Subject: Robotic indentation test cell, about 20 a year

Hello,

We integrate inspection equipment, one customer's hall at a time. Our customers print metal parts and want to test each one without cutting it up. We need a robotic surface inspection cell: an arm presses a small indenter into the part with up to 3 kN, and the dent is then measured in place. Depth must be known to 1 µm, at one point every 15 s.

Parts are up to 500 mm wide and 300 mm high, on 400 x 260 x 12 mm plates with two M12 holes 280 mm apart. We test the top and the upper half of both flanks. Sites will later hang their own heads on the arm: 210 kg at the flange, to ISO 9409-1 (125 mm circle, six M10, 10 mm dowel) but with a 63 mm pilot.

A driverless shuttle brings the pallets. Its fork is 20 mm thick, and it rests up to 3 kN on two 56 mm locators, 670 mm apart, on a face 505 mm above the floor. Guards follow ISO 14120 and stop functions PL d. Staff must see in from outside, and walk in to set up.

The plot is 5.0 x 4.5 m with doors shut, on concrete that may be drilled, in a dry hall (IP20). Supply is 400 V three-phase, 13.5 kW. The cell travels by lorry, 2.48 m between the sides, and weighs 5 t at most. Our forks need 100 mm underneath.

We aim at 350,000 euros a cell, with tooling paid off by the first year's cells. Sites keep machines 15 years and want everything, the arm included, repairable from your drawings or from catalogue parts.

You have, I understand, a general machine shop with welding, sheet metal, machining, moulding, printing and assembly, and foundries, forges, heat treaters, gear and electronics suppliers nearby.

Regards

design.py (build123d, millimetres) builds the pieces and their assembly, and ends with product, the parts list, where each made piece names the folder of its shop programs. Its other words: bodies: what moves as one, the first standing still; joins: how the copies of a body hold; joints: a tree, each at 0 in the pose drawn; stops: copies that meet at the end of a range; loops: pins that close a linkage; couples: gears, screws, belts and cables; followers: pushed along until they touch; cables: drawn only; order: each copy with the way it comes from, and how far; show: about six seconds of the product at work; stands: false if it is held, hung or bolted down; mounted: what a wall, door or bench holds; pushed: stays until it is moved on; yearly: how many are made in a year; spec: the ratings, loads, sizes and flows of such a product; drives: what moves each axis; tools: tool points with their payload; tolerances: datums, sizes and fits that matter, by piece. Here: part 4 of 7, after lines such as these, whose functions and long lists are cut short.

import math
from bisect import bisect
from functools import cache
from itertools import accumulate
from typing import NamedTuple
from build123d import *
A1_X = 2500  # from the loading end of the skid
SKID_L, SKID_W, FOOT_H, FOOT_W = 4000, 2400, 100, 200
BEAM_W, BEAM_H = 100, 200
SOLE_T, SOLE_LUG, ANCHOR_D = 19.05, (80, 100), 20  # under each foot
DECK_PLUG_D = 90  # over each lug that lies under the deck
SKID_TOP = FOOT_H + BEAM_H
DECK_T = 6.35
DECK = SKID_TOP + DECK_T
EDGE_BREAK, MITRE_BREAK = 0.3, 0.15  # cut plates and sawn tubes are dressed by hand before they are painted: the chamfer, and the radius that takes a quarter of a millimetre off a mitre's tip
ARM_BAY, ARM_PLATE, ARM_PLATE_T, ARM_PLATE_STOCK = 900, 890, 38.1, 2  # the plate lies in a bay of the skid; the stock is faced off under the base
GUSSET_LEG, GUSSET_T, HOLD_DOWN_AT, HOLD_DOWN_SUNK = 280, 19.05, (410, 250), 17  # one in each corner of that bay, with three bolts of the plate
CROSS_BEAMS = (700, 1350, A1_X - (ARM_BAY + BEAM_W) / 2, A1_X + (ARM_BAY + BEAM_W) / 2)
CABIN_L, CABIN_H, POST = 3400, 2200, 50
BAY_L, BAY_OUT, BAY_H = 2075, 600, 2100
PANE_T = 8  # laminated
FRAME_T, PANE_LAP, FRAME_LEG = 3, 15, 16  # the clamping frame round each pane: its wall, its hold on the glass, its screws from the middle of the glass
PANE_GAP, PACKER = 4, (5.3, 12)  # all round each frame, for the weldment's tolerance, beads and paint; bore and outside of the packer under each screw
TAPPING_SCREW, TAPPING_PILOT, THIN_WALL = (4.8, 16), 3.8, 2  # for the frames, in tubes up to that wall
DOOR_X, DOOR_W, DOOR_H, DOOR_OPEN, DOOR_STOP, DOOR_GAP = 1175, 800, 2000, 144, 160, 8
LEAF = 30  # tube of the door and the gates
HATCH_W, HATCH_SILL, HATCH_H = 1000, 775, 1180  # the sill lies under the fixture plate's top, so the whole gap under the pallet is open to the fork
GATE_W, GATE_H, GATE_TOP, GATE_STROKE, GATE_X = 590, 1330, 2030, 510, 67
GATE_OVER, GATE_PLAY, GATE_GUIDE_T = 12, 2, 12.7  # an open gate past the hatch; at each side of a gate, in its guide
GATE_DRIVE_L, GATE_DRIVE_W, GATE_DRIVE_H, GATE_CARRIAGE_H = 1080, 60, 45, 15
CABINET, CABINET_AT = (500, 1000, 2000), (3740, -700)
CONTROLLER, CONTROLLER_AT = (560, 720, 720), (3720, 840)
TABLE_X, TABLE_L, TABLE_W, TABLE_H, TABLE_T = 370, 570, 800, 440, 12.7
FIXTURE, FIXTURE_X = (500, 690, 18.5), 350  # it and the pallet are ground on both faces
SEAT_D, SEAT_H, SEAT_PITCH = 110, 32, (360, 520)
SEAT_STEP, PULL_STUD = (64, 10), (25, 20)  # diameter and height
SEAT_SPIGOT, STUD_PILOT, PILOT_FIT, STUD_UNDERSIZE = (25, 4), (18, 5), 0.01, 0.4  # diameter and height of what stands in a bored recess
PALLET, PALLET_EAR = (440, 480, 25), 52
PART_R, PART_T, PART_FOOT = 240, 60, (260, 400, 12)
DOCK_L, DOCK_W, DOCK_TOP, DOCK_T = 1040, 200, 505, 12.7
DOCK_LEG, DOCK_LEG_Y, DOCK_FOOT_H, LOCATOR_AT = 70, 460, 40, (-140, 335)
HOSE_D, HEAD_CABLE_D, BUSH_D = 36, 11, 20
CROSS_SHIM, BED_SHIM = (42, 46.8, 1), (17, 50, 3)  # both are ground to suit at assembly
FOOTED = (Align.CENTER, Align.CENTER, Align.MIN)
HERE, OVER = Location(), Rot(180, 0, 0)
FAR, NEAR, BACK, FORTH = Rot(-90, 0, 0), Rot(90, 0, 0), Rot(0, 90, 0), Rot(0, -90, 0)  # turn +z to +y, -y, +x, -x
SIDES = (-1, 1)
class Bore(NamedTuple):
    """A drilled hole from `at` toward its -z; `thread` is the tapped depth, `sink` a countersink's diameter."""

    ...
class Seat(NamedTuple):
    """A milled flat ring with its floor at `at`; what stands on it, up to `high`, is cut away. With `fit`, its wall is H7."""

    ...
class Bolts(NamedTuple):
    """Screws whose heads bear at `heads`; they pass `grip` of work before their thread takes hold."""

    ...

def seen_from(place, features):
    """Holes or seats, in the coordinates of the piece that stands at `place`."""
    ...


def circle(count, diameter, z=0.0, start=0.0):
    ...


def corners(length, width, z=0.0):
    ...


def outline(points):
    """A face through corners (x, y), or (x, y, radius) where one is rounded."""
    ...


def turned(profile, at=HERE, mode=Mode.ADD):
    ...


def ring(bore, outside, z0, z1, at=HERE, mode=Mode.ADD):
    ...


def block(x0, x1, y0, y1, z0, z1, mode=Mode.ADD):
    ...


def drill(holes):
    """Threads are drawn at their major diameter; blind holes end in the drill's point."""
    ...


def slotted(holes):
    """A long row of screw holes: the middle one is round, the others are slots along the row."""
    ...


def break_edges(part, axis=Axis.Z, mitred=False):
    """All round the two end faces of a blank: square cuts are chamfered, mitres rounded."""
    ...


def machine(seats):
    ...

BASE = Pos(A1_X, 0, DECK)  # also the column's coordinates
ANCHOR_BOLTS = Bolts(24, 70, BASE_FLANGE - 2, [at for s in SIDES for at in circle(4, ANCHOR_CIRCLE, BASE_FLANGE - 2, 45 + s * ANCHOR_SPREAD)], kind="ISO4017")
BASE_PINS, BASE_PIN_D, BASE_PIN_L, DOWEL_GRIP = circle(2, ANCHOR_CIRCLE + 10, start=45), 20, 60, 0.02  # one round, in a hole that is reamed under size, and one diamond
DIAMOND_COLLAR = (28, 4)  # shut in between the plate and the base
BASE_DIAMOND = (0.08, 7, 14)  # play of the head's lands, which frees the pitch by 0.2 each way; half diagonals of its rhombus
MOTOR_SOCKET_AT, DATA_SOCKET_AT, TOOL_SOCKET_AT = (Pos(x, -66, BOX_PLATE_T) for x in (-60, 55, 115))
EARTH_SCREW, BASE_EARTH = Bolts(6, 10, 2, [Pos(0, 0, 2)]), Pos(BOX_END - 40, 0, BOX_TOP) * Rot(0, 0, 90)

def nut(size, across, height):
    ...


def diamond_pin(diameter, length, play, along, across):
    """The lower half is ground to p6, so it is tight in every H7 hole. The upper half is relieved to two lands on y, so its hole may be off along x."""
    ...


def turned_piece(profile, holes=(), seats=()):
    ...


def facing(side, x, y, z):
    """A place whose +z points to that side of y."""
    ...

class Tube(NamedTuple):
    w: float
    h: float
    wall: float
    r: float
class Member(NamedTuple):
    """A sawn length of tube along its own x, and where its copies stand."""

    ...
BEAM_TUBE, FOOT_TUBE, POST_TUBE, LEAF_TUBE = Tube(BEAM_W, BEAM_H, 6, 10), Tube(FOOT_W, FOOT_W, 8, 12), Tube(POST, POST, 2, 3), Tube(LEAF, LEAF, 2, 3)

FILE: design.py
TABLE_TUBE, GATE_BEAM_TUBE, DOCK_TUBE, DOCK_LEG_TUBE = Tube(POST, POST, 4, 5), Tube(100, 130, 6, 9), Tube(DOCK_W, 190, 10, 14), Tube(DOCK_LEG, DOCK_LEG, 4, 6)
JAMB_TUBE, STILE_TUBE = Tube(POST, POST, 6, 7), Tube(LEAF, LEAF, 3, 4)


def member(tube, length, places, *holes, mitre=0):
    """Of the given holes it takes those that start on its first copy."""
    near = lambda p: -tube.w < p.X < length + tube.w and abs(p.Y) < tube.w / 2 + 0.1 and abs(p.Z) < tube.h / 2 + 0.1
    return Member(tube, length, places, [h for group in holes for h in seen_from(places[0], group) if near(h.at.position)], mitre)


def sawn(m):
    over = m.tube.w if m.mitre else 0
    with BuildPart() as part:
        with BuildSketch(Plane.YZ.offset(-over)):
            RectangleRounded(m.tube.w, m.tube.h, m.tube.r)
            RectangleRounded(m.tube.w - 2 * m.tube.wall, m.tube.h - 2 * m.tube.wall, m.tube.r - m.tube.wall, mode=Mode.SUBTRACT)
        extrude(amount=m.length + 2 * over)
        if m.mitre:
            with BuildSketch():
                add(outline([(-over, -over), (m.length + over, -over), (m.length - over, over), (over, over)]))
            extrude(amount=m.tube.h, both=True, mode=Mode.INTERSECT)
        break_edges(part, Axis.X, m.mitre)
        drill(m.holes)
    return part.part


def along_x(x, y, z):
    return Pos(x, y, z)


def along_y(x, y, z):
    return Pos(x, y, z) * Rot(0, 0, 90)


def upright(x, y, z, turn=0):
    return Pos(x, y, z) * Rot(0, 0, turn) * FORTH


def hanging(x, y, z):
    return Pos(x, y, z) * OVER * FORTH


def standing(x, y, z, turn):
    """A place with y up, whose z points to -y before it is turned."""
    return Pos(x, y, z) * Rot(0, 0, turn) * NEAR


def plate(length, width, thickness, holes, radius=3):
    with BuildPart() as part:
        with BuildSketch():
            RectangleRounded(length, width, radius)
        extrude(amount=thickness)
        break_edges(part)
        drill(holes)
    return part.part


# ---------------------------------------------------------------- Its lines
H = POST / 2
EDGE, BAY_EDGE, TOP = SKID_W / 2, SKID_W / 2 + BAY_OUT, SKID_TOP + CABIN_H
BEAM_Z, BEAM_Y = FOOT_H + BEAM_H / 2, EDGE - BEAM_W / 2
BAY_FLOOR = SKID_TOP - POST
BAY_TOP = BAY_FLOOR + BAY_H
BAYS = (HERE, Pos(BAY_L, 0, 0) * Rot(0, 0, 180))  # the far one is the near one turned round
END_SPAN, SIDE_SPAN, BAY_SPAN, WALL_H = SKID_W - 2 * POST, CABIN_L - BAY_L - POST, BAY_L - 2 * POST, CABIN_H - 2 * POST
HATCH_JAMB_Y, HATCH_HEAD = HATCH_W / 2 + H, HATCH_SILL + HATCH_H
LATCH_X = DOOR_X + DOOR_W + H
HINGE = Pos(DOOR_X, BAY_EDGE + 12, SKID_TOP)
DOOR = HINGE * Rot(0, 0, DOOR_OPEN)  # shut, the leaf runs along its +x
HINGE_HEIGHTS = (300, DOOR_H - 300)
LEAF_W, LEAF_H, LEAF_Y = DOOR_W - 2 * DOOR_GAP, DOOR_H - 2 * DOOR_GAP, -12 - LEAF / 2
GATE_Y = HATCH_W / 2 + GATE_OVER + GATE_W / 2  # the middle of an open gate; shut, the two stay 4 apart
GATE_BEAM_Z = GATE_TOP + GATE_CARRIAGE_H + GATE_DRIVE_H
GATE_DRIVES = {s: Pos(POST + 2 + GATE_DRIVE_W / 2, s * (GATE_OVER + GATE_DRIVE_L / 2), GATE_BEAM_Z) for s in SIDES}
TABLE_TOP = DECK + TABLE_H + TABLE_T
FIXTURE_AT = Pos(FIXTURE_X, 0, TABLE_TOP)
SEATS_AT = [FIXTURE_AT * at for at in corners(*SEAT_PITCH, FIXTURE[2])]
PALLET_AT = FIXTURE_AT * Pos(0, 0, FIXTURE[2] + SEAT_H)
PART_AT = PALLET_AT * Pos(60, 0, PALLET[2])
DOCK_AT = Pos(-DOCK_W / 2 - 1, 0, DOCK_TOP - DOCK_T)
DOCK_UNDER = DOCK_TOP - DOCK_T - DOCK_TUBE.h
LEDGE_AT = Pos((CABIN_L + SKID_L) / 2, 0, SKID_TOP)
CABINET_PLACE, CONTROLLER_PLACE = Pos(*CABINET_AT, DECK), Pos(*CONTROLLER_AT, DECK)
CABLE_PORT_X, CABLE_PORT = 3200, (280, 100)  # where the arm's cables rise through the deck; the motor plug's 120 x 43 hood passes it
SKID_EARTH = Pos(SKID_L - BEAM_W, CABINET_AT[1] + 100, BEAM_Z) * FORTH  # inside the rear beam, so its cable stays out of the forks' room
CABLE_WAYS, DOOR_WAY_X = {"gates": -230, "hatch": -280, "stations": -330, "door": 900}, 1850  # the fixed lines pass the wall beam and the cross beams at these y, and the door's the far beam at this x, so the forks' room under the skid stays free
ARM_WAY_Z, EARTH_WAY_Y, WIDE_BUSH_D = 160, 85, 40  # height of the arm's cables and the mains in the beams; the arm's earth; holes for the motor cable and the mains
WALL_BEAM_X = CABIN_L - 10
CABLE_REST = (SKID_L - WALL_BEAM_X - 1.5 * BEAM_W, 40, DECK_T)  # straps from the wall beam to the rear beam, which keep the cables from sagging
CABLE_RESTS = [Pos(WALL_BEAM_X + (BEAM_W + CABLE_REST[0]) / 2, y, ARM_WAY_Z - 15 - DECK_T) for y in (-400, 300)]
GATE_CABLE_AT, INLET_OUT, HATCH_INLET_OUT = (340, EDGE - 120), 35, 100  # the last two: floor bushes, from their jambs

# ---------------------------------------------------------------- Its bolted joints
WALL_BOLTS = Bolts(6, 10, POST_TUBE.wall, [Pos(x, y, SKID_TOP + POST_TUBE.wall) for x in (H, CABIN_L - H) for y in (-900, -300, 300, 900)] + [Pos(x, s * (EDGE - H), SKID_TOP + POST_TUBE.wall) for x in (2300, CABIN_L - POST - 225) for s in SIDES], POST - POST_TUBE.wall)
BAY_SILL_BOLTS = Bolts(6, 10, POST_TUBE.wall, [facing(-1, BAY_L / 2 + x, -EDGE - POST_TUBE.wall, SKID_TOP - H) for x in (-750, 0, 750)], POST - POST_TUBE.wall)  # the bays come off for transport
BAY_HEAD_BOLTS = Bolts(6, 10, POST_TUBE.wall, [facing(1, BAY_L / 2 + x, POST_TUBE.wall - EDGE, BAY_TOP - H) for x in (-750, -250, 250, 750)], POST - POST_TUBE.wall)
DECK_SCREWS = Bolts(6, 16, DECK_T, [Pos(x, y, DECK) for x in CROSS_BEAMS for y in (-1000, -150, 150, 1000)], kind="ISO10642")
TABLE_BOLTS = Bolts(6, 10, TABLE_TUBE.wall, [Pos(TABLE_X, 0, DECK + TABLE_TUBE.wall) * at for at in corners(340, TABLE_W - POST)], POST - TABLE_TUBE.wall)
FIXTURE_SCREWS = Bolts(8, 30, FIXTURE[2], [FIXTURE_AT * at for at in corners(120, FIXTURE[1] - 40, FIXTURE[2])])
SEAT_SCREWS = Bolts(6, 30, SEAT_H - SEAT_STEP[1] - 7, circle(4, 88, SEAT_H - SEAT_STEP[1] - 7, 45), 7)
# One round stud centres the pallet, a diamond one across from it stops it turning, and two undersize ones only pull it down.
STUDS_AT = [(piece, PALLET_AT * at) for piece, at in zip(("Pull stud", "Diamond stud", "Undersize stud", "Undersize stud"), corners(*SEAT_PITCH))]
STUD_SCREW = Bolts(10, 30, PALLET[2] - STUD_PILOT[1], [Pos(0, 0, PALLET[2])])
CLAMPS = [PART_AT * Pos(PART_FOOT[0] / 2 - 30, s * 140, PART_FOOT[2]) for s in SIDES]
CLAMP_THREADS = Bolts(12, 32, PART_FOOT[2], CLAMPS)
DOCK_BOLTS = Bolts(6, 12, DOCK_LEG_TUBE.wall, [Pos(-DOCK_LEG_TUBE.wall, s * DOCK_LEG_Y, z) * FORTH for s in SIDES for z in (140, 250)], DOCK_LEG - DOCK_LEG_TUBE.wall)
DOCK_SCREWS = Bolts(10, 25, DOCK_T, [DOCK_AT * Pos(sx * 72, s * y, DOCK_T) for y in (225, 480) for sx in SIDES for s in SIDES])
LOCATORS = {name: Pos(LOCATOR_AT[0], s * LOCATOR_AT[1], DOCK_TOP) for name, s in (("Near dock locator", -1), ("Dock locator", 1))}
LOCATOR_SCREWS = Bolts(6, 20, 10, circle(4, 78, 10, 45))
DOCK_STOP = (56, 32, DOCK_T)
DOCK_STOPS = [DOCK_AT * Pos(22, s * (DOCK_L - DOCK_STOP[1]) / 2, DOCK_T) for s in SIDES]
DOCK_STOP_SCREWS = Bolts(6, 20, DOCK_STOP[2], [Pos(s * 16, 0, DOCK_STOP[2]) for s in SIDES])
COUPLER_AT = Pos(-155, 0, DOCK_TOP)
COUPLER_SCREWS = Bolts(6, 25, 16, [COUPLER_AT * Pos(0, s * 44, 16) for s in SIDES])
DOCK_PIN_HOLES = [Bore(DOCK_AT * Pos(x, s * y, DOCK_T), d, DOCK_T, sink=d + 2 * EDGE_BREAK) for d, y, xs in ((13, 450, (2, 38)), (13, 425, (-55, -25)), (8, 110, (-50, -20))) for x in xs for s in SIDES]
GATE_DRIVE_SCREWS = Bolts(6, 55, GATE_DRIVE_H, [Pos(0, s * (GATE_DRIVE_L / 2 - 20), -GATE_DRIVE_H) * OVER for s in SIDES])
GATE_SCREWS = {s: Bolts(6, 12, LEAF_TUBE.wall, [Pos(GATE_X + 2, s * GATE_Y + y, GATE_TOP - LEAF_TUBE.wall) * OVER for y in (-60, 60)], LEAF - LEAF_TUBE.wall) for s in SIDES}
HINGE_SCREWS = Bolts(6, 16, 8, [facing(1, -H, -4, z) for z in (-33, 33)])
in_stile = lambda x, z, apart: Bolts(6, 10, STILE_TUBE.wall, [facing(-1, x, LEAF_Y + LEAF / 2 - STILE_TUBE.wall, z + s * apart / 2) for s in SIDES], LEAF - STILE_TUBE.wall)
LATCH_STILE_X, HANDLE_L, LOCK_Z, LOCK_H = DOOR_GAP + LEAF_W - LEAF / 2, 120, 1600, 42
HINGE_FLAP_SCREWS, HANDLE_SCREWS, ARMATURE_SCREWS = in_stile(DOOR_GAP + LEAF / 2, 0, 20), in_stile(LATCH_STILE_X, DOOR_H / 2, HANDLE_L), in_stile(LATCH_STILE_X, LOCK_Z, 36)
SWITCH_SCREWS = Bolts(5, 16, 8, [Pos(0, s * 55, 8) for s in SIDES])
on_jamb = lambda side, z: facing(side, LATCH_X, BAY_EDGE - H + side * H, SKID_TOP + z)
at_hatch = lambda side, z=1300: standing(0, side * HATCH_JAMB_Y, z, -90)
STOP_BUTTONS = [on_jamb(1, 1300), on_jamb(-1, 1150), CABINET_PLACE * Pos(CABINET[0] / 2, 300, 1300) * BACK * Rot(0, 0, 90), at_hatch(-1)]
RESET_SWITCHES = [on_jamb(1, 1450), at_hatch(1)]
MUTING_SENSORS = {s: at_hatch(s, HATCH_SILL + 125) for s in SIDES}
DOOR_LOCK = on_jamb(1, LOCK_Z)
DOOR_SWITCHES, HATCH_SWITCHES = [*STOP_BUTTONS[:2], DOOR_LOCK, RESET_SWITCHES[0]], {-1: STOP_BUTTONS[3], 1: RESET_SWITCHES[1]}
LIGHT_CURTAINS, CURTAIN = {s: facing(-s, H, s * HATCH_W / 2, HATCH_SILL + HATCH_H / 2) for s in SIDES}, (28, HATCH_H - 10, 14)
CURTAIN_SCREWS = Bolts(5, 16, 8, [Pos(0, s * (CURTAIN[1] / 2 - 8), 8) for s in SIDES])
JAMB_INLET, HATCH_INLETS = on_jamb(-1, 60), {s: standing(POST, s * HATCH_JAMB_Y, SKID_TOP + POST + 60, 90) for s in SIDES}
JAMB_BUSH = Pos(LATCH_X, BAY_EDGE - POST - INLET_OUT, SKID_TOP - POST_TUBE.r)
DECK_BUSHES = {s: [Pos(GATE_CABLE_AT[0], s * GATE_CABLE_AT[1], DECK), Pos(POST + HATCH_INLET_OUT, s * HATCH_JAMB_Y, DECK)] for s in SIDES}
CABINET_BASE_T = 16
CABINET_BOLTS = Bolts(10, 25, CABINET_BASE_T, corners(260, 280, CABINET_BASE_T))  # from inside, down into the ledge


def tapped_for(bolts, places, wall):
    return [hole for at in places for hole in bolts.moved(at).tapped(wall)]


# ---------------------------------------------------------------- Skid
BEAM_HOLES = [h for bolts in (WALL_BOLTS, *map(BAY_SILL_BOLTS.moved, BAYS), DOCK_BOLTS) for h in bolts.tapped(BEAM_TUBE.wall)]
both_walls = lambda x, y, z=BEAM_Z: [Pos(x + s * BEAM_W / 2, y, z) * turn for s, turn in zip(SIDES, (FORTH, BACK))]  # of a beam along y
CROSS_BEAM_BUSHES = [[at for y in CABLE_WAYS.values() for at in both_walls(x, y)] for x in CROSS_BEAMS]
WALL_BEAM_BUSHES = [at for y in CABLE_WAYS.values() for at in both_walls(WALL_BEAM_X, y)] + [at for y in (DATA_SOCKET_AT.position.X, EARTH_WAY_Y, TOOL_SOCKET_AT.position.X) for at in both_walls(WALL_BEAM_X, y, ARM_WAY_Z)]
FRONT_BEAM_BUSHES = both_walls(BEAM_W / 2, 0)
WIDE_BUSHES = {"Wall beam-1": both_walls(WALL_BEAM_X, MOTOR_SOCKET_AT.position.X, ARM_WAY_Z), "Rear beam-1": both_walls(SKID_L - BEAM_W / 2, CABINET_AT[1], ARM_WAY_Z)}
FAR_BEAM_BUSHES = [facing(s, DOOR_WAY_X, BEAM_Y + s * BEAM_W / 2, BEAM_Z) for s in SIDES]
CABLE_WAY_HOLES = [Bore(at, BUSH_D, BEAM_TUBE.wall) for at in CROSS_BEAM_BUSHES[0] + FAR_BEAM_BUSHES + WALL_BEAM_BUSHES + FRONT_BEAM_BUSHES] + [Bore(at, WIDE_BUSH_D, BEAM_TUBE.wall) for row in WIDE_BUSHES.values() for at in row]
NEAR_BEAM = member(BEAM_TUBE, SKID_L - BEAM_W, [along_x(BEAM_W / 2, -BEAM_Y, BEAM_Z)], BEAM_HOLES, mitre=45)
FAR_BEAM = member(BEAM_TUBE, SKID_L - BEAM_W, [Pos(SKID_L - BEAM_W / 2, BEAM_Y, BEAM_Z) * Rot(0, 0, 180)], BEAM_HOLES, CABLE_WAY_HOLES, mitre=45)
FRONT_BEAM = member(BEAM_TUBE, SKID_W - BEAM_W, [Pos(BEAM_W / 2, BEAM_Y, BEAM_Z) * Rot(0, 0, -90)], BEAM_HOLES, CABLE_WAY_HOLES, mitre=45)
REAR_BEAM = member(BEAM_TUBE, SKID_W - BEAM_W, [along_y(SKID_L - BEAM_W / 2, -BEAM_Y, BEAM_Z)], EARTH_SCREW.moved(SKID_EARTH).tapped(BEAM_TUBE.wall), CABLE_WAY_HOLES, mitre=45)
CROSS_BEAM = member(BEAM_TUBE, SKID_W - 2 * BEAM_W, [along_y(x, BEAM_W - EDGE, BEAM_Z) for x in CROSS_BEAMS], DECK_SCREWS.tapped(BEAM_TUBE.wall), CABLE_WAY_HOLES)
WALL_BEAM = member(BEAM_TUBE, SKID_W - 2 * BEAM_W, [along_y(WALL_BEAM_X, BEAM_W - EDGE, BEAM_Z)], BEAM_HOLES, CABLE_WAY_HOLES)
STRINGER = member(BEAM_TUBE, ARM_BAY, [along_x(A1_X - ARM_BAY / 2, s * (ARM_BAY + BEAM_W) / 2, BEAM_Z) for s in SIDES])
CORNER_FEET = [Pos(SKID_L / 2 + sx * (SKID_L - FOOT_W) / 2, sy * (EDGE - FOOT_W / 2), 0) * Rot(0, 0, turn) for sx, sy, turn in ((-1, -1, 0), (1, -1, 0), (1, 1, 0), (-1, 1, 270))]
ARM_FEET = [Pos(x, s * (ARM_BAY + BEAM_W) / 2, 0) * Rot(0, 0, turn) for x, turn in zip(CROSS_BEAMS[2:], (180, 0)) for s in SIDES]  # they lead the arm's weight and moment into the floor
FEET = CORNER_FEET + ARM_FEET  # each has its lug toward its own +x, clear of the beams
SKID_FOOT = member(FOOT_TUBE, FOOT_H - SOLE_T, [at * upright(0, 0, SOLE_T) for at in FEET])
# Each foot is levelled by its jack screw, grouted, and drawn down by a bonded anchor. An emergency stop of A1, 35 kNm, shears the four under the arm with 11 kN each
# The finished cell is levelled, drilled for and anchored from above: the two rear lugs stand out behind the skid, clear of the cabinets, and the deck has a plugged hole over each of the other six.
LUG_AT = Pos(FOOT_W / 2 + 50, (FOOT_W - SOLE_LUG[1]) / 2, SOLE_T)
ANCHOR_AT = LUG_AT * Pos(0, 18, 0)
DECK_PLUGS = [foot * LUG_AT * Pos(0, 0, DECK - SOLE_T) for foot in FEET if foot.position.X < CABIN_L]
JACK_SCREW = Bolts(16, 30, 30 - SOLE_T, [LUG_AT * Pos(0, -28, 30 - SOLE_T)], kind="ISO4026")
SOLE_HOLES = [Bore(ANCHOR_AT, ANCHOR_D + 2, SOLE_T), *JACK_SCREW.tapped(SOLE_T)]

ARM_SEAT = ARM_PLATE_T - ARM_PLATE_STOCK  # the faced ring, from the plate's underside
ARM_PLATE_AT = BASE * Pos(0, 0, -ARM_SEAT)
# The plate is machined by itself and never welded. It is bolted to the gussets over twelve shims, which take up the skid's warp; the arm's 49 kNm pull on an M16 with 15 kN.
GUSSETS = [ARM_PLATE_AT * Rot(0, 0, 90 * k) * Pos(0, 0, -BED_SHIM[2] - GUSSET_T) for k in range(4)]
HOLD_DOWNS = Bolts(16, 40, ARM_SEAT - HOLD_DOWN_SUNK + BED_SHIM[2], [Rot(0, 0, 90 * k) * Pos(HOLD_DOWN_AT[i], HOLD_DOWN_AT[j], ARM_SEAT - HOLD_DOWN_SUNK) for k in range(4) for i, j in ((0, 0), (0, 1), (1, 0))], HOLD_DOWN_SUNK + ARM_PLATE_STOCK)
GUSSET_HOLES = seen_from(GUSSETS[0], HOLD_DOWNS.moved(ARM_PLATE_AT).tapped(GUSSET_T)[:3])
ARM_PLATE_SEATS = [Seat(Pos(0, 0, ARM_SEAT), 600, 1030, ARM_PLATE_STOCK), Seat(BASE_PINS[1] * Pos(0, 0, ARM_SEAT - DIAMOND_COLLAR[1]), 0, DIAMOND_COLLAR[0] + 1, DIAMOND_COLLAR[1]), *HOLD_DOWNS.counterbores()]
ARM_PLATE_HOLES = seen_from(Pos(0, 0, -ARM_SEAT), ANCHOR_BOLTS.tapped(ARM_SEAT) + [Bore(at, d, ARM_SEAT, reamed=True) for at, d in zip(BASE_PINS, (BASE_PIN_D - DOWEL_GRIP, BASE_PIN_D))]) + HOLD_DOWNS.through(end=ARM_SEAT - HOLD_DOWN_SUNK)
ARM_PLATE_DRAINS = [Bore(at, 8.5, ARM_PLATE_T) for at in circle(8, 520, ARM_PLATE_T)]  # they also hold it on the mill
DECK_AT = Pos(0, 0, SKID_TOP)
DECK_HOLES = {s: [h for h in seen_from(DECK_AT, [*DECK_SCREWS.through(), *TABLE_BOLTS.tapped(DECK_T), *[Bore(at, BUSH_D, DECK_T) for at in DECK_BUSHES[s]], *[Bore(at, DECK_PLUG_D, DECK_T) for at in DECK_PLUGS]]) if h.at.position.Y * s > 0] for s in SIDES}
LEDGE_HOLES = seen_from(LEDGE_AT, [h for at in (CABINET_PLACE, CONTROLLER_PLACE) for h in [*CABINET_BOLTS.moved(at).tapped(DECK_T), Bore(at, 110, DECK_T)]])


def make_sole_plate():
    half, (out, wide) = FOOT_W / 2, SOLE_LUG
    with BuildPart() as part:
        with BuildSketch():
            add(outline([(-half, -half, FOOT_TUBE.r), (half, -half, FOOT_TUBE.r), (half, half - wide, 10), (half + out, half - wide, 15), (half + out, half, 15), (-half, half, FOOT_TUBE.r)]))
        extrude(amount=SOLE_T)
        break_edges(part)
        drill(SOLE_HOLES)
    return part.part


def make_floor_anchor():
    """Stud, washer and nut, from the top of the sole. The 170 mm that are bonded into the floor aren't drawn"""
    with BuildPart() as part:
        ring(0, ANCHOR_D, -SOLE_T, 28)
        ring(0, 37, 0, 3)
        with BuildSketch(Plane.XY.offset(3)):
            RegularPolygon(15, 6, major_radius=False)
        extrude(amount=18)
    return part.part


def make_bed_gusset():
    """From A1. Its corner is clipped for the weld between the two beams."""
    wall, tip = ARM_BAY / 2, ARM_BAY / 2 - GUSSET_LEG
    half = [(wall, wall - 20), (wall, tip), (wall - 30, tip)]
    with BuildPart() as part:
        with BuildSketch():
            add(outline([*half, *[(y, x) for x, y in half[::-1]]]))
        extrude(amount=GUSSET_T)
        break_edges(part)
        drill(GUSSET_HOLES)
    return part.part


def make_arm_plate():
    with BuildPart() as part:
        add(plate(ARM_PLATE, ARM_PLATE, ARM_PLATE_T, ARM_PLATE_DRAINS, 20))
        machine(ARM_PLATE_SEATS)
        drill(ARM_PLATE_HOLES)
        underside = part.faces().sort_by(Axis.Z)[0]
        chamfer([rim for wire in underside.inner_wires() for rim in wire.edges()], EDGE_BREAK)
    return part.part


def make_diamond_pin():
    """Its upper half bears only across x, so the pitch of the base's two pins is free."""
    with BuildPart() as part:
        add(diamond_pin(BASE_PIN_D, BASE_PIN_L, *BASE_DIAMOND))
        ring(0, DIAMOND_COLLAR[0], BASE_PIN_L / 2 - DIAMOND_COLLAR[1], BASE_PIN_L / 2 - 0.1)
    return part.part


def deck(side):
    with BuildPart() as part:
        with BuildSketch():
            with Locations((CABIN_L / 2, side * (EDGE - POST) / 2)):
                Rectangle(CABIN_L - 2 * POST - 2, EDGE - POST - 1)
            with Locations((A1_X, 0)):
                RectangleRounded(ARM_BAY + 16, ARM_BAY + 16, 10, mode=Mode.SUBTRACT)
            with Locations((CABLE_PORT_X, 0)):
                SlotOverall(*CABLE_PORT, rotation=90, mode=Mode.SUBTRACT)
        extrude(amount=DECK_T)
        break_edges(part)
        drill(DECK_HOLES[side])
    return part.part


def make_near_deck():
    return deck(-1)


def make_far_deck():
    return deck(1)


def make_port_edging():
    """It covers the cut edge of the deck's cable port."""
    with BuildPart() as part:
        for grow, start, height, mode in ((-0.6, -DECK_T, DECK_T, Mode.ADD), (14, 0, 2, Mode.ADD), (-5, -DECK_T, DECK_T + 2, Mode.SUBTRACT)):
            with BuildSketch(Plane.XY.offset(start)):
                SlotOverall(*(size + grow for size in CABLE_PORT), rotation=90)
            extrude(amount=height, mode=mode)
    return part.part


def make_deck_plug():
    r, grip = DECK_PLUG_D / 2, DECK_T + 0.25
    with BuildPart() as part:
        turned([(0, 0), (r - 1.5, 0), (r - 1.5, -grip - 2.4), (r - 0.5, -grip - 2.4), (r + 0.4, -grip), (r, -grip), (r, 0), (r + 6, 0), (r + 6, 1), (r, 3), (0, 3)])
    return part.part


def make_ledge_plate():
    return plate(SKID_L - CABIN_L - 2, SKID_W - 24, DECK_T, LEDGE_HOLES)


def make_cable_rest():
    return plate(*CABLE_REST, [])


# ---------------------------------------------------------------- Panes
class Pane(NamedTuple):
    """The opening that a framed pane fills, its screws along the width and along the height, and where its copies stand; their z points into the cell."""

    width: float
    height: float
    across: tuple
    up: tuple
    places: list

    def size(self, inset=0):
        """Of the panel as it is ordered, less `inset` all round."""
        return [side - 2 * (PANE_GAP + inset) for side in (self.width, self.height)]


GLASS, LEAF_GLASS = H - FRAME_LEG, FRAME_T + PANE_T / 2  # the middle of the glass, from the outside of a wall and of a leaf
WALL_Z, BAY_Z, BAY_MID, GATE_Z = SKID_TOP + CABIN_H / 2, SKID_TOP + DOOR_H / 2, EDGE + BAY_OUT / 2, GATE_TOP - GATE_H / 2
LOADING_W, APRON_H, TRANSOM_H, LINTEL_H = EDGE - 2 * POST - HATCH_W / 2, HATCH_SILL - 2 * POST - SKID_TOP, TOP - 2 * POST - HATCH_HEAD, TOP - POST - BAY_TOP
ONE, TWO, THREE, TALL = (0,), (-450, 450), (-850, 0, 850), (-1000, 0, 1000)  # screws, from the middle of an edge
PANES = {
    "Rear pane": Pane(END_SPAN, WALL_H, THREE, TALL, [standing(CABIN_L - GLASS, 0, WALL_Z, -90)]),
    "Loading pane": Pane(LOADING_W, WALL_H, ONE, TALL, [standing(GLASS, s * (EDGE - POST - LOADING_W / 2), WALL_Z, 90) for s in SIDES]),
    "Apron pane": Pane(HATCH_W, APRON_H, ONE, ONE, [standing(GLASS, 0, SKID_TOP + POST + APRON_H / 2, 90)]),
    "Transom pane": Pane(HATCH_W, TRANSOM_H, ONE, ONE, [standing(GLASS, 0, TOP - POST - TRANSOM_H / 2, 90)]),
    "Side pane": Pane(SIDE_SPAN, WALL_H, TWO, TALL, [standing(BAY_L + SIDE_SPAN / 2, s * (EDGE - GLASS), WALL_Z, 90 - 90 * s) for s in SIDES]),
    "Lintel pane": Pane(BAY_SPAN, LINTEL_H, (), ONE, [bay * standing(BAY_L / 2, GLASS - EDGE, BAY_TOP + LINTEL_H / 2, 180) for bay in BAYS]),
    "Bay pane": Pane(BAY_SPAN, DOOR_H, TWO, THREE, [standing(BAY_L / 2, GLASS - BAY_EDGE, BAY_Z, 180)]),
    "Door side pane": Pane(DOOR_X - 2 * POST, DOOR_H, ONE, THREE, [standing(DOOR_X / 2, BAY_EDGE - GLASS, BAY_Z, 0)]),
    "Bay end pane": Pane(BAY_OUT - 2 * POST, DOOR_H, (), THREE, [bay * standing(x, -BAY_MID, BAY_Z, turn) for bay in BAYS for x, turn in ((GLASS, 90), (BAY_L - GLASS, -90))]),
    "Bay roof pane": Pane(BAY_SPAN, BAY_OUT - 2 * POST, THREE, (), [bay * Pos(BAY_L / 2, -BAY_MID, BAY_TOP - GLASS) * OVER for bay in BAYS]),
    "Door pane": Pane(LEAF_W - 2 * LEAF, LEAF_H - 2 * LEAF, (), THREE, [DOOR * standing(DOOR_W / 2, LEAF_Y + LEAF / 2 - LEAF_GLASS, DOOR_H / 2, 0)]),
    "Gate pane": Pane(GATE_W - 2 * LEAF, GATE_H - 2 * LEAF, (), TWO, [standing(GATE_X - LEAF / 2 + LEAF_GLASS, s * GATE_Y, GATE_Z, 90) for s in SIDES]),
}


def pane_screws(pane):
    """Edge by edge, through the leg of the pane's frame and a packer into the tube."""
    width, height = pane.size(FRAME_T)
    edges = [[Pos(x, s * height / 2, FRAME_LEG) * turn for x in pane.across] for s, turn in zip(SIDES, (FAR, NEAR))]
    edges += [[Pos(s * width / 2, y, FRAME_LEG) * turn for y in pane.up] for s, turn in zip(SIDES, (BACK, FORTH))]
    return [Bolts(5, 16, FRAME_T + PANE_GAP, heads, kind="ISO7380") for heads in edges if heads]


@cache
def pane_holes(wall):
    """A thick wall is tapped for button screws; a thin one has pilot holes for tapping screws."""
    holes = [hole for pane in PANES.values() for screws in pane_screws(pane) for hole in tapped_for(screws, pane.places, wall)]
    return holes if wall > THIN_WALL else [Bore(hole.at, TAPPING_PILOT, wall) for hole in holes]


def glazed(tube, length, places, *holes):
    """A member that panes are screwed to."""
    return member(tube, length, places, pane_holes(tube.wall), *holes)


def make_tapping_screw():
    r, length = TAPPING_SCREW[0] / 2, TAPPING_SCREW[1]
    with BuildPart() as part:
        turned([(0, -length), (0.5, -length), (r, 1.6 * r - length), (r, 0), (4.55, 0), (4.55, 2.3), (3.05, 4), (0, 4)])
        with BuildSketch(Plane.XY.offset(4)):  # cross recess
            Rectangle(4.6, 1)
            Rectangle(1, 4.6)
        extrude(amount=-2.2, mode=Mode.SUBTRACT)
    return part.part


def make_pane_packer():
    with BuildPart() as part:
        ring(*PACKER, 0, PANE_GAP)
    return part.part


def make_pane(name):
    with BuildPart() as part:
        Box(*PANES[name].size(FRAME_T), PANE_T)
    return part.part


def make_pane_frame(name):
    """A channel that clamps the glass all round, with a leg that is screwed to the tubes. Its rubber lining isn't drawn"""
    pane, face = PANES[name], FRAME_T + PANE_T / 2
    with BuildPart() as part:
        for start, end, depth, mode in ((-face, FRAME_LEG + 6, 0, Mode.ADD), (-face, face, FRAME_T + PANE_LAP, Mode.SUBTRACT), (-PANE_T / 2, PANE_T / 2, FRAME_T, Mode.SUBTRACT), (face, FRAME_LEG + 6, FRAME_T, Mode.SUBTRACT)):
            with BuildSketch(Plane.XY.offset(start)):
                Rectangle(*pane.size(depth))
            extrude(amount=end - start, mode=mode)
        for screws in pane_screws(pane):
            slotted(screws.through(end=FRAME_T))
    return part.part

# ---------------------------------------------------------------- Cabin and bays: three weldments, none wider than the skid
def in_bays(*places):
    return [bay * at for bay in BAYS for at in places]


def switch_holes(*places):
    """Threads for boxes on a jamb, and the hole for the cable behind each."""
    return tapped_for(SWITCH_SCREWS, places, JAMB_TUBE.wall) + [Bore(at, BUSH_D, JAMB_TUBE.wall) for at in places]


def hatch_jamb(side):
    """It runs from sill to top rail, and is welded to the gate beam too; in front of the gates"""
    curtain = CURTAIN_SCREWS.moved(LIGHT_CURTAINS[side]).tapped(JAMB_TUBE.wall)
    return glazed(JAMB_TUBE, WALL_H, [upright(H, side * HATCH_JAMB_Y, SKID_TOP + POST)], switch_holes(HATCH_SWITCHES[side], MUTING_SENSORS[side]), curtain, [Bore(at, BUSH_D, JAMB_TUBE.wall) for at in (LIGHT_CURTAINS[side], HATCH_INLETS[side])])


ENDS_X, SIDES_Y, BAY_ENDS_X = (H, CABIN_L - H), (H - EDGE, EDGE - H), (H, BAY_L - H)
CORNER_POST = glazed(POST_TUBE, CABIN_H, [upright(ENDS_X[i], SIDES_Y[j], SKID_TOP, 90 * k) for k, (i, j) in enumerate(((1, 0), (1, 1), (0, 1), (0, 0)))])
SIDE_POST = glazed(POST_TUBE, CABIN_H - POST, [upright(BAY_L - H, y, SKID_TOP) for y in SIDES_Y])
END_TOP_RAIL = glazed(POST_TUBE, END_SPAN, [along_y(x, POST - EDGE, TOP - H) for x in ENDS_X])
END_SILL = glazed(POST_TUBE, END_SPAN, [along_y(x, POST - EDGE, SKID_TOP + H) for x in ENDS_X], WALL_BOLTS.in_tube())
SIDE_TOP_RAIL = glazed(POST_TUBE, CABIN_L - 2 * POST, [along_x(POST, y, TOP - H) for y in SIDES_Y])
SIDE_SILL = glazed(POST_TUBE, SIDE_SPAN, [along_x(BAY_L, y, SKID_TOP + H) for y in SIDES_Y], WALL_BOLTS.in_tube())
LINTEL_RAIL = member(POST_TUBE, BAY_SPAN, in_bays(along_x(POST, H - EDGE, BAY_TOP - H)), BAY_HEAD_BOLTS.in_tube())
GATE_BEAM = member(GATE_BEAM_TUBE, SKID_W, [along_y(POST + GATE_BEAM_TUBE.w / 2, -EDGE, GATE_BEAM_Z + GATE_BEAM_TUBE.h / 2)], tapped_for(GATE_DRIVE_SCREWS, GATE_DRIVES.values(), GATE_BEAM_TUBE.wall))
HATCH_RAIL = glazed(POST_TUBE, HATCH_W, [along_y(H, -HATCH_W / 2, HATCH_SILL - H), along_y(H, -HATCH_W / 2, HATCH_HEAD + H) * OVER])
NEAR_HATCH_JAMB, FAR_HATCH_JAMB = map(hatch_jamb, SIDES)
BAY_SILL = member(POST_TUBE, BAY_L, in_bays(along_x(0, -EDGE - H, BAY_FLOOR + H)), BAY_SILL_BOLTS.in_tube())
BAY_HEAD = glazed(TABLE_TUBE, BAY_L, in_bays(along_x(0, -EDGE - H, BAY_TOP - H)), BAY_HEAD_BOLTS.tapped(TABLE_TUBE.wall))
BAY_INNER_POST = glazed(POST_TUBE, DOOR_H, in_bays(*[upright(x, -EDGE - H, SKID_TOP) for x in BAY_ENDS_X]))
BAY_POST = glazed(POST_TUBE, BAY_H, in_bays(*[upright(x, H - BAY_EDGE, BAY_FLOOR, turn) for x, turn in zip(BAY_ENDS_X, (270, 0))]))
BAY_RAIL = glazed(POST_TUBE, BAY_SPAN, in_bays(along_x(POST, H - BAY_EDGE, BAY_TOP - H)))
BAY_FLOOR_RAIL = glazed(POST_TUBE, BAY_SPAN, in_bays(along_x(POST, H - BAY_EDGE, BAY_FLOOR + H)))
BAY_TIE = member(POST_TUBE, BAY_OUT - 2 * POST, in_bays(*[along_y(x, POST - BAY_EDGE, z) for x in BAY_ENDS_X for z in (BAY_FLOOR + H, BAY_TOP - H)]))
HINGE_JAMB = glazed(JAMB_TUBE, DOOR_H, [upright(DOOR_X - H, BAY_EDGE - H, SKID_TOP)], tapped_for(HINGE_SCREWS, [HINGE * Pos(0, 0, z) for z in HINGE_HEIGHTS], JAMB_TUBE.wall))
LATCH_JAMB = member(JAMB_TUBE, DOOR_H, [upright(LATCH_X, BAY_EDGE - H, SKID_TOP)], switch_holes(*DOOR_SWITCHES), [Bore(JAMB_INLET, BUSH_D, JAMB_TUBE.wall)])
BAY_FLOOR_T = 4.76
BAY_FLOORS = [Pos(BAY_L / 2, s * BAY_MID, JAMB_BUSH.position.Z - BAY_FLOOR_T) for s in SIDES]
BAY_FLOOR_HOLES = seen_from(BAY_FLOORS[1], [Bore(JAMB_BUSH, BUSH_D, BAY_FLOOR_T)])


def make_bay_floor():
    return plate(BAY_SPAN, BAY_OUT - 2 * POST, BAY_FLOOR_T, BAY_FLOOR_HOLES)


# ---------------------------------------------------------------- Door and gates
DOOR_HINGE_STILE = glazed(STILE_TUBE, LEAF_H, [DOOR * upright(DOOR_GAP + LEAF / 2, LEAF_Y, DOOR_GAP)], *[HINGE_FLAP_SCREWS.moved(DOOR * Pos(0, 0, z)).in_tube() for z in HINGE_HEIGHTS])
DOOR_LATCH_STILE = glazed(STILE_TUBE, LEAF_H, [DOOR * upright(LATCH_STILE_X, LEAF_Y, DOOR_GAP)], *[screws.moved(DOOR).in_tube() for screws in (HANDLE_SCREWS, ARMATURE_SCREWS)])
DOOR_RAIL = member(LEAF_TUBE, LEAF_W - 2 * LEAF, [DOOR * along_x(DOOR_GAP + LEAF, LEAF_Y, z) for z in (DOOR_GAP + LEAF / 2, DOOR_H - DOOR_GAP - LEAF / 2)])
GATE_STILE = glazed(LEAF_TUBE, GATE_H, [at for s in SIDES for at in (upright(GATE_X, s * GATE_Y - (GATE_W - LEAF) / 2, GATE_TOP - GATE_H), hanging(GATE_X, s * GATE_Y + (GATE_W - LEAF) / 2, GATE_TOP))])
GATE_TOP_RAIL = member(LEAF_TUBE, GATE_W - 2 * LEAF, [along_y(GATE_X, s * GATE_Y - GATE_W / 2 + LEAF, GATE_TOP - LEAF / 2) for s in SIDES], GATE_SCREWS[-1].in_tube())
GATE_LOW_RAIL = member(LEAF_TUBE, GATE_W - 2 * LEAF, [along_y(GATE_X, s * GATE_Y - GATE_W / 2 + LEAF, GATE_TOP - GATE_H + LEAF / 2) for s in SIDES])
GATE_CARRIAGES = {s: Pos(GATE_DRIVES[s].position.X, s * GATE_Y, GATE_TOP) for s in SIDES}
GATE_CARRIAGE_HOLES = seen_from(GATE_CARRIAGES[1], GATE_SCREWS[1].tapped(GATE_CARRIAGE_H - 1))
GATE_GUIDES = [Pos(0, s * HATCH_JAMB_Y + GATE_GUIDE_T / 2, GATE_TOP - GATE_H) * NEAR for s in SIDES]


def make_gate_guide():
    """A hook on the hatch's jamb."""
    inner = GATE_X + LEAF / 2 + GATE_PLAY
    with BuildPart() as part:
        with BuildSketch():
            add(outline([(POST, -6), (POST, -60), (inner + 16, -22, 8), (inner + 16, 25, 3), (inner, 25, 3), (inner, -6, 3)]))
        extrude(amount=GATE_GUIDE_T)
        break_edges(part)
    return part.part


def make_gate_drive():
    with BuildPart() as part:
        block(-GATE_DRIVE_W / 2, GATE_DRIVE_W / 2, -GATE_DRIVE_L / 2, GATE_DRIVE_L / 2, 0.1 - GATE_DRIVE_H, 0)
        for at in GATE_DRIVE_SCREWS.heads:
            ring(0, 20, -5, 0, at)
        block(-10.05, 10.05, -100 - GATE_STROKE / 2, 100 + GATE_STROKE / 2, -GATE_DRIVE_H, -20, Mode.SUBTRACT)
        slotted(GATE_DRIVE_SCREWS.through())
    return part.part


def make_gate_carriage():
    with BuildPart() as part:
        block(-GATE_DRIVE_W / 2, GATE_DRIVE_W / 2, -100, 100, 0, GATE_CARRIAGE_H)
        block(-10, 10, -100, 100, GATE_CARRIAGE_H, GATE_CARRIAGE_H + 24.9)
        drill([h._replace(depth=13.5) for h in GATE_CARRIAGE_HOLES])
    return part.part


def make_hinge_leaf():
    """On the jamb: two knuckles, the pin and the stop."""
    with BuildPart() as part:
        block(-POST + 6, -10, -12, -4, -45, 45)
        for s in SIDES:
            ring(0, 18, s * 20.1, s * 45)
            block(-14, -2, -9, -4, s * 20.1, s * 45)
        ring(0, 8, -45, 45)
        add(Rot(0, 0, DOOR_STOP) * Pos(30, 5, 0) * Solid.make_box(8, 18, 8, Plane((-4, -9, -4))))  # stop of the open door
        drill(HINGE_SCREWS.through())
    return part.part


def make_hinge_flap():
    with BuildPart() as part:
        block(11, DOOR_GAP + LEAF, -12, -4, -20, 20)
        ring(0, 18, -20, 20)
        block(2, 14, -9, -4, -20, 20)
        ring(0, 8.08, -20, 20, mode=Mode.SUBTRACT)
        drill(HINGE_FLAP_SCREWS.tapped(8))
    return part.part


def make_door_handle():
    x, z, half = LATCH_STILE_X, DOOR_H / 2, HANDLE_L / 2
    with BuildPart() as part:
        block(x - 10, x + 10, -12, 36, z - half - 8, z + half + 8)
        block(x - 10, x + 10, -12, 22, z - half + 8, z + half - 8, Mode.SUBTRACT)
        drill(HANDLE_SCREWS.tapped())
    return part.part


def make_lock_armature():
    """Shut, its plate lies on the lock's magnet, which is also the door's stop."""
    x, face = LATCH_STILE_X, LOCK_H - 12
    with BuildPart() as part:
        block(x - 12, x + 12, -12, face, LOCK_Z - 30, LOCK_Z + 30)
        block(x - 12, DOOR_W + H + 20, face, face + 8, LOCK_Z - 30, LOCK_Z + 30)
        drill(ARMATURE_SCREWS.tapped())
    return part.part


def switch_box(height):
    with BuildPart() as part:
        with BuildSketch():
            RectangleRounded(40, 130, 4)
        extrude(amount=SWITCH_SCREWS.grip)
        with BuildSketch():
            RectangleRounded(40, 90, 4)
        extrude(amount=height)
        drill(SWITCH_SCREWS.through())
    return part.part


def make_stop_button():
    with BuildPart() as part:
        add(switch_box(38))
        turned([(0, 38), (11, 38), (11, 52), (20, 52), (20, 64, 8), (0, 64)])
    return part.part


def make_reset_switch():
    with BuildPart() as part:
        add(switch_box(38))
        turned([(0, 38), (14, 38), (14, 46, 2), (0, 46)])
        block(-1, 1, -10, 10, 46, 68)  # its key
    return part.part


def make_muting_sensor():
    """It looks out at a flank of the docked shuttle."""
    with BuildPart() as part:
        add(switch_box(16))
        ring(0, 18, 16, 18)  # its lens
    return part.part


def make_door_lock():
    return switch_box(LOCK_H)


def make_light_curtain():
    """Sender and receiver have the same case."""
    width, length, height = CURTAIN
    with BuildPart() as part:
        Box(width, length, CURTAIN_SCREWS.grip, align=FOOTED)
        Box(width, length - 32, height, align=FOOTED)
        slotted(CURTAIN_SCREWS.through())
    return part.part


# ---------------------------------------------------------------- Cabinets; their doors look away from the cabin
TERMINALS_Z, CABINET_WALL, CONTROLLER_WALL = 110, 2.5, 6
CABINET_BUTTON_HOLES = seen_from(CABINET_PLACE, SWITCH_SCREWS.moved(STOP_BUTTONS[2]).tapped(12))


def doorway(size, wall, mode=Mode.ADD):
    """The door, or the opening for it. It shuts on a rebate above and below; its hinges and its lock's bars catch behind the frame at the sides"""
    depth, width, height = size
    inside, edge, low, high = depth / 2 - wall, width / 2 - 30, TERMINALS_Z - 20, height - 30
    block(inside, depth / 2, -edge, edge, low, high, mode)
    if mode == Mode.ADD:
        for z in (low + 100, high - 100):
            block(inside - 6, inside, -edge - 15, edge + 15, z - 15, z + 15)
    else:
        for z in (low, high):
            block(inside - 3, inside, -edge, edge, z - 10, z + 10)


def make_cabinet():
    depth, width, height = CABINET
    with BuildPart() as part:
        Box(depth, width, height, align=FOOTED)
        with Locations((0, 0, CABINET_BASE_T)):
            Box(depth - 2 * CABINET_WALL, width - 2 * CABINET_WALL, height - CABINET_BASE_T - CABINET_WALL, align=FOOTED, mode=Mode.SUBTRACT)
        block(-50, 50, -width / 2, width / 2, TERMINALS_Z, TERMINALS_Z + 10)  # terminal rail
        with Locations((0, 0, height)):  # roof plate
            Box(depth - 24, width - 24, 3, align=FOOTED)
        for s in SIDES:  # seams of the side panels
            block(18 - depth / 2, 20 - depth / 2, s * (width / 2 - 1), s * width, 0, height, Mode.SUBTRACT)
        doorway(CABINET, CABINET_WALL, Mode.SUBTRACT)
        drill([*CABINET_BOLTS.through(), Bore(OVER, 100, CABINET_BASE_T)])
    return part.part


def make_cabinet_door():
    depth, _, height = CABINET
    with BuildPart() as part:
        doorway(CABINET, CABINET_WALL)
        block(depth / 2 - 12, depth / 2, 260, 340, 1220, 1380)
        block(depth / 2 - 1, depth, -1.5, 1.5, 0, height, Mode.SUBTRACT)  # seam of the two leaves
        drill(CABINET_BUTTON_HOLES)
    return part.part


def make_controller():
    depth, width, height = CONTROLLER
    with BuildPart() as part:
        Box(depth, width, height, align=FOOTED)
        with Locations((0, 0, CABINET_BASE_T)):
            Box(depth - 2 * CONTROLLER_WALL, width - 2 * CONTROLLER_WALL, height - CABINET_BASE_T - CONTROLLER_WALL, align=FOOTED, mode=Mode.SUBTRACT)
        block(-50, 50, -width / 2, width / 2, TERMINALS_Z, TERMINALS_Z + 10)  # connector panel
        with BuildSketch(Plane.XY.offset(75)):  # seam of the plinth
            Rectangle(depth + 2, width + 2)
            Rectangle(depth - 4, width - 4, mode=Mode.SUBTRACT)
        extrude(amount=4, mode=Mode.SUBTRACT)
        with Locations(*[(-depth / 2, s * (width / 2 - 50), z) for s in SIDES for z in range(220, height - 30, 16)]):  # vents
            Box(6, 76, 9, mode=Mode.SUBTRACT)
        with Locations(*corners(depth - 140, width - 80, height)):  # for lifting eyes
            Cylinder(11, 6, mode=Mode.SUBTRACT)
        doorway(CONTROLLER, CONTROLLER_WALL, Mode.SUBTRACT)
        drill([*CABINET_BOLTS.through(), Bore(OVER, 100, CABINET_BASE_T)])
    return part.part


def make_controller_door():
    with BuildPart() as part:
        doorway(CONTROLLER, CONTROLLER_WALL)
    return part.part


# ---------------------------------------------------------------- Inner table and fixture
TABLE_XS, TABLE_YS = [TABLE_X + s * (TABLE_L - POST) / 2 for s in SIDES], [s * (TABLE_W - POST) / 2 for s in SIDES]
TABLE_LEVELS = (DECK + H, DECK + TABLE_H - H)
TABLE_LEG = member(TABLE_TUBE, TABLE_H, [upright(x, y, DECK) for x in TABLE_XS for y in TABLE_YS])
TABLE_RAIL = member(TABLE_TUBE, TABLE_W - 2 * POST, [along_y(x, POST - TABLE_W / 2, z) for x in TABLE_XS for z in TABLE_LEVELS])
TABLE_SILL = member(TABLE_TUBE, TABLE_L - 2 * POST, [along_x(TABLE_XS[0] + H, y, TABLE_LEVELS[0]) for y in TABLE_YS], TABLE_BOLTS.in_tube())
TABLE_TIE = member(TABLE_TUBE, TABLE_L - 2 * POST, [along_x(TABLE_XS[0] + H, y, TABLE_LEVELS[1]) for y in TABLE_YS])
TABLE_TOP_AT = Pos(TABLE_X, 0, DECK + TABLE_H)
TABLE_TOP_HOLES = seen_from(TABLE_TOP_AT, FIXTURE_SCREWS.tapped(TABLE_T))
FIXTURE_HOLES = seen_from(FIXTURE_AT, FIXTURE_SCREWS.through() + tapped_for(SEAT_SCREWS, SEATS_AT, FIXTURE[2]))
FIXTURE_SEATS = seen_from(FIXTURE_AT, [Seat(at * Pos(0, 0, -SEAT_SPIGOT[1] - 1), 0, SEAT_SPIGOT[0], SEAT_SPIGOT[1] + 1, True) for at in SEATS_AT])
PALLET_SEATS = seen_from(PALLET_AT, [Seat(at * Pos(0, 0, STUD_PILOT[1] + 0.5) * OVER, 0, STUD_PILOT[0], STUD_PILOT[1] + 0.5, True) for _, at in STUDS_AT])
PALLET_HOLES = seen_from(PALLET_AT, [hole for _, at in STUDS_AT for hole in STUD_SCREW.moved(at).through()] + CLAMP_THREADS.tapped(PALLET[2]))


def make_table_top():
    return plate(TABLE_L - 12, TABLE_W - 12, TABLE_T, TABLE_TOP_HOLES, 8)


def make_fixture_plate():
    with BuildPart() as part:
        add(plate(*FIXTURE, FIXTURE_HOLES, 10))
        machine(FIXTURE_SEATS)
    return part.part


def make_pallet_seat():
    """A zero-point clamp: springs draw the pallet's stud down onto its step. Its jaws aren't drawn"""
    r, step, low, bore = SEAT_D / 2, SEAT_STEP[0] / 2, SEAT_H - SEAT_STEP[1], PULL_STUD[0] / 2
    floor, spigot, deep = SEAT_H - PULL_STUD[1] - 2, (SEAT_SPIGOT[0] - PILOT_FIT) / 2, SEAT_SPIGOT[1]
    return turned_piece([(0, -deep), (spigot - 0.5, -deep), (spigot, 0.5 - deep), (spigot, 0), (r, 0), (r, low - 2), (r - 2, low), (step, low), (step, SEAT_H - 1), (step - 1, SEAT_H), (bore + 1, SEAT_H), (bore, SEAT_H - 1), (bore, floor), (0, floor)], SEAT_SCREWS.through(), SEAT_SCREWS.counterbores())


def make_pull_stud(undersize=0.0):
    """It hangs from the pallet's underside, on its pilot."""
    r, neck, length, pilot, high = (PULL_STUD[0] - undersize) / 2, PULL_STUD[0] / 2 - 3, PULL_STUD[1], (STUD_PILOT[0] - PILOT_FIT) / 2, STUD_PILOT[1]
    return turned_piece([(0, -length), (neck, -length), (r, 3 - length), (r, 6 - length), (neck, 9 - length), (neck, -8), (r, -6), (r, 0), (pilot, 0), (pilot, high - 0.5), (pilot - 0.5, high), (0, high)], STUD_SCREW.tapped())


def make_diamond_stud():
    """It bears only along x, and is turned so before its screw is tightened."""
    with BuildPart() as part:
        add(make_pull_stud())
        with BuildSketch():
            Circle(PULL_STUD[0])
            add(outline([(-16, 0), (-6, -10), (6, -10), (16, 0), (6, 10), (-6, 10)]), mode=Mode.SUBTRACT)
        extrude(amount=-PULL_STUD[1], mode=Mode.SUBTRACT)
    return part.part


def make_pallet():
    """It lies above the hatch's sill; the docked shuttle's fork, 20 thick, goes into the 32 mm between the seats, lifts it off and draws it out."""
    length, width, thickness = PALLET
    with BuildPart() as part:
        with BuildSketch() as sketch:
            RectangleRounded(length, width, 6)
            with GridLocations(SEAT_PITCH[0], 0, 2, 1):  # ears over the seats
                SlotCenterToCenter(SEAT_PITCH[1], PALLET_EAR, rotation=90)
            fillet([v for v in sketch.vertices() if abs(abs(v.Y) - width / 2) < 0.01 and abs(abs(v.X) - SEAT_PITCH[0] / 2) < PALLET_EAR / 2 + 0.01], 6)
        extrude(amount=thickness)
        break_edges(part)
        machine(PALLET_SEATS)
        drill(PALLET_HOLES)
    return part.part


def make_test_part():
    """A printed half disc, still on its build plate."""
    length, width, thickness = PART_FOOT
    with BuildPart() as part:
        Box(length, width, thickness, align=FOOTED)
        with BuildSketch(Plane.YZ.offset(15 - length / 2)):
            with Locations((0, thickness + 36)):
                Circle(PART_R)
            Rectangle(3 * PART_R, 2 * PART_R, align=(Align.CENTER, Align.MAX), mode=Mode.SUBTRACT)
        extrude(amount=PART_T)
        drill(seen_from(PART_AT, CLAMP_THREADS.through()))
    return part.part


def make_clamp_knob():
    with BuildPart() as part:
        turned([(0, -CLAMP_THREADS.length), (6, -CLAMP_THREADS.length), (6, 0), (18, 0), (18, 12), (12, 20), (12, 70), (0, 70)])
        with BuildSketch(Plane.XY.offset(66)):
            Circle(18)
            with PolarLocations(24, 3):
                SlotOverall(56, 24)
        extrude(amount=24)
    return part.part


# ---------------------------------------------------------------- Docking unit
DOCK_CAP_T, DOCK_SOLE_T = 6.35, 15.88
DOCK_BEAM = member(DOCK_TUBE, DOCK_L - 2 * DOCK_CAP_T, [along_y(DOCK_AT.position.X, DOCK_CAP_T - DOCK_L / 2, DOCK_UNDER + DOCK_TUBE.h / 2)], DOCK_SCREWS.tapped(DOCK_TUBE.wall))
DOCK_LEGS = member(DOCK_LEG_TUBE, DOCK_UNDER - DOCK_FOOT_H - DOCK_SOLE_T, [upright(-DOCK_LEG / 2, s * DOCK_LEG_Y, DOCK_FOOT_H + DOCK_SOLE_T) for s in SIDES], DOCK_BOLTS.in_tube())
DOCK_CAPS = [facing(s, DOCK_AT.position.X, s * (DOCK_L / 2 - DOCK_CAP_T), DOCK_UNDER + DOCK_TUBE.h / 2) for s in SIDES]
DOCK_FEET = [Pos(-DOCK_LEG / 2, s * DOCK_LEG_Y, 0) for s in SIDES]
DOCK_SOLE_HOLES = [Bore(Pos(0, 0, DOCK_SOLE_T), 16, DOCK_SOLE_T, DOCK_SOLE_T)]
DOCK_PLATE_HOLES = seen_from(DOCK_AT, DOCK_SCREWS.through() + tapped_for(LOCATOR_SCREWS, LOCATORS.values(), DOCK_T) + tapped_for(DOCK_STOP_SCREWS, DOCK_STOPS, DOCK_T) + COUPLER_SCREWS.tapped(DOCK_T) + DOCK_PIN_HOLES)
DOCK_LOCATOR_PROFILE = [(0, 0), (48, 0), (48, 9), (47, 10), (28, 10), (28, 16), (23, 24), (0, 24)]
DOCK_LOCATOR_SEATS, DOCK_LOCATOR_HOLES = [Seat(Pos(0, 0, 18), 0, 20, 6)], LOCATOR_SCREWS.through()


def make_dock_plate():
    return plate(DOCK_W, DOCK_L, DOCK_T, DOCK_PLATE_HOLES, 10)


def make_dock_cap():
    return plate(DOCK_TUBE.w - 4, DOCK_TUBE.h - 4, DOCK_CAP_T, [], DOCK_TUBE.r - 2)


def make_dock_sole():
    return plate(DOCK_LEG - 3, DOCK_LEG - 3, DOCK_SOLE_T, DOCK_SOLE_HOLES, 5)


def make_dock_stop():
    return plate(*DOCK_STOP, DOCK_STOP_SCREWS.through())


def make_dock_locator():
    return turned_piece(DOCK_LOCATOR_PROFILE, DOCK_LOCATOR_HOLES, DOCK_LOCATOR_SEATS)


def make_levelling_foot():
    with BuildPart() as part:
        turned([(0, 0), (30, 0), (30, 10), (12, 20), (8, 20), (8, 80), (0, 80)])
    return part.part


FOOT_NUT_H = 14.8


def make_foot_nut():
    return nut(16, 24, FOOT_NUT_H)


def make_dock_coupler():
    with BuildPart() as part:
        with BuildSketch():
            RectangleRounded(50, 110, 6)
        extrude(amount=COUPLER_SCREWS.grip)
        with Locations((0, 0, COUPLER_SCREWS.grip)), GridLocations(20, 20, 2, 3):
            Cylinder(4, 12, mode=Mode.SUBTRACT)
        drill(seen_from(COUPLER_AT, COUPLER_SCREWS.through()))
    return part.part


# ---------------------------------------------------------------- The sawn members
def make_near_beam():
    return sawn(NEAR_BEAM)


def make_far_beam():
    return sawn(FAR_BEAM)


def make_front_beam():
    return sawn(FRONT_BEAM)


def make_rear_beam():
    return sawn(REAR_BEAM)


def make_cross_beam():
    return sawn(CROSS_BEAM)


def make_wall_beam():
    return sawn(WALL_BEAM)


def make_stringer():
    return sawn(STRINGER)


def make_skid_foot():
    return sawn(SKID_FOOT)


def make_corner_post():
    return sawn(CORNER_POST)


def make_side_post():
    return sawn(SIDE_POST)


def make_end_top_rail():
    return sawn(END_TOP_RAIL)


def make_end_sill():
    return sawn(END_SILL)


def make_side_top_rail():
    return sawn(SIDE_TOP_RAIL)


def make_side_sill():
    return sawn(SIDE_SILL)


def make_bay_rail():
    return sawn(BAY_RAIL)


def make_bay_post():
    return sawn(BAY_POST)


def make_bay_sill():
    return sawn(BAY_SILL)


def make_bay_head():
    return sawn(BAY_HEAD)


def make_bay_inner_post():
    return sawn(BAY_INNER_POST)


def make_bay_floor_rail():
    return sawn(BAY_FLOOR_RAIL)


def make_bay_tie():
    return sawn(BAY_TIE)


def make_lintel_rail():
    return sawn(LINTEL_RAIL)


def make_hinge_jamb():
    return sawn(HINGE_JAMB)


def make_latch_jamb():
    return sawn(LATCH_JAMB)


def make_gate_beam():
    return sawn(GATE_BEAM)


def make_hatch_rail():
    return sawn(HATCH_RAIL)


def make_near_hatch_jamb():
    return sawn(NEAR_HATCH_JAMB)


def make_far_hatch_jamb():
    return sawn(FAR_HATCH_JAMB)


def make_door_hinge_stile():
    return sawn(DOOR_HINGE_STILE)


def make_door_latch_stile():
    return sawn(DOOR_LATCH_STILE)


def make_door_rail():
    return sawn(DOOR_RAIL)


def make_gate_stile():
    return sawn(GATE_STILE)


def make_gate_top_rail():
    return sawn(GATE_TOP_RAIL)


def make_gate_low_rail():
    return sawn(GATE_LOW_RAIL)


def make_table_leg():
    return sawn(TABLE_LEG)


def make_table_rail():
    return sawn(TABLE_RAIL)


def make_table_sill():
    return sawn(TABLE_SILL)


def make_table_tie():
    return sawn(TABLE_TIE)


def make_dock_beam():
    return sawn(DOCK_BEAM)
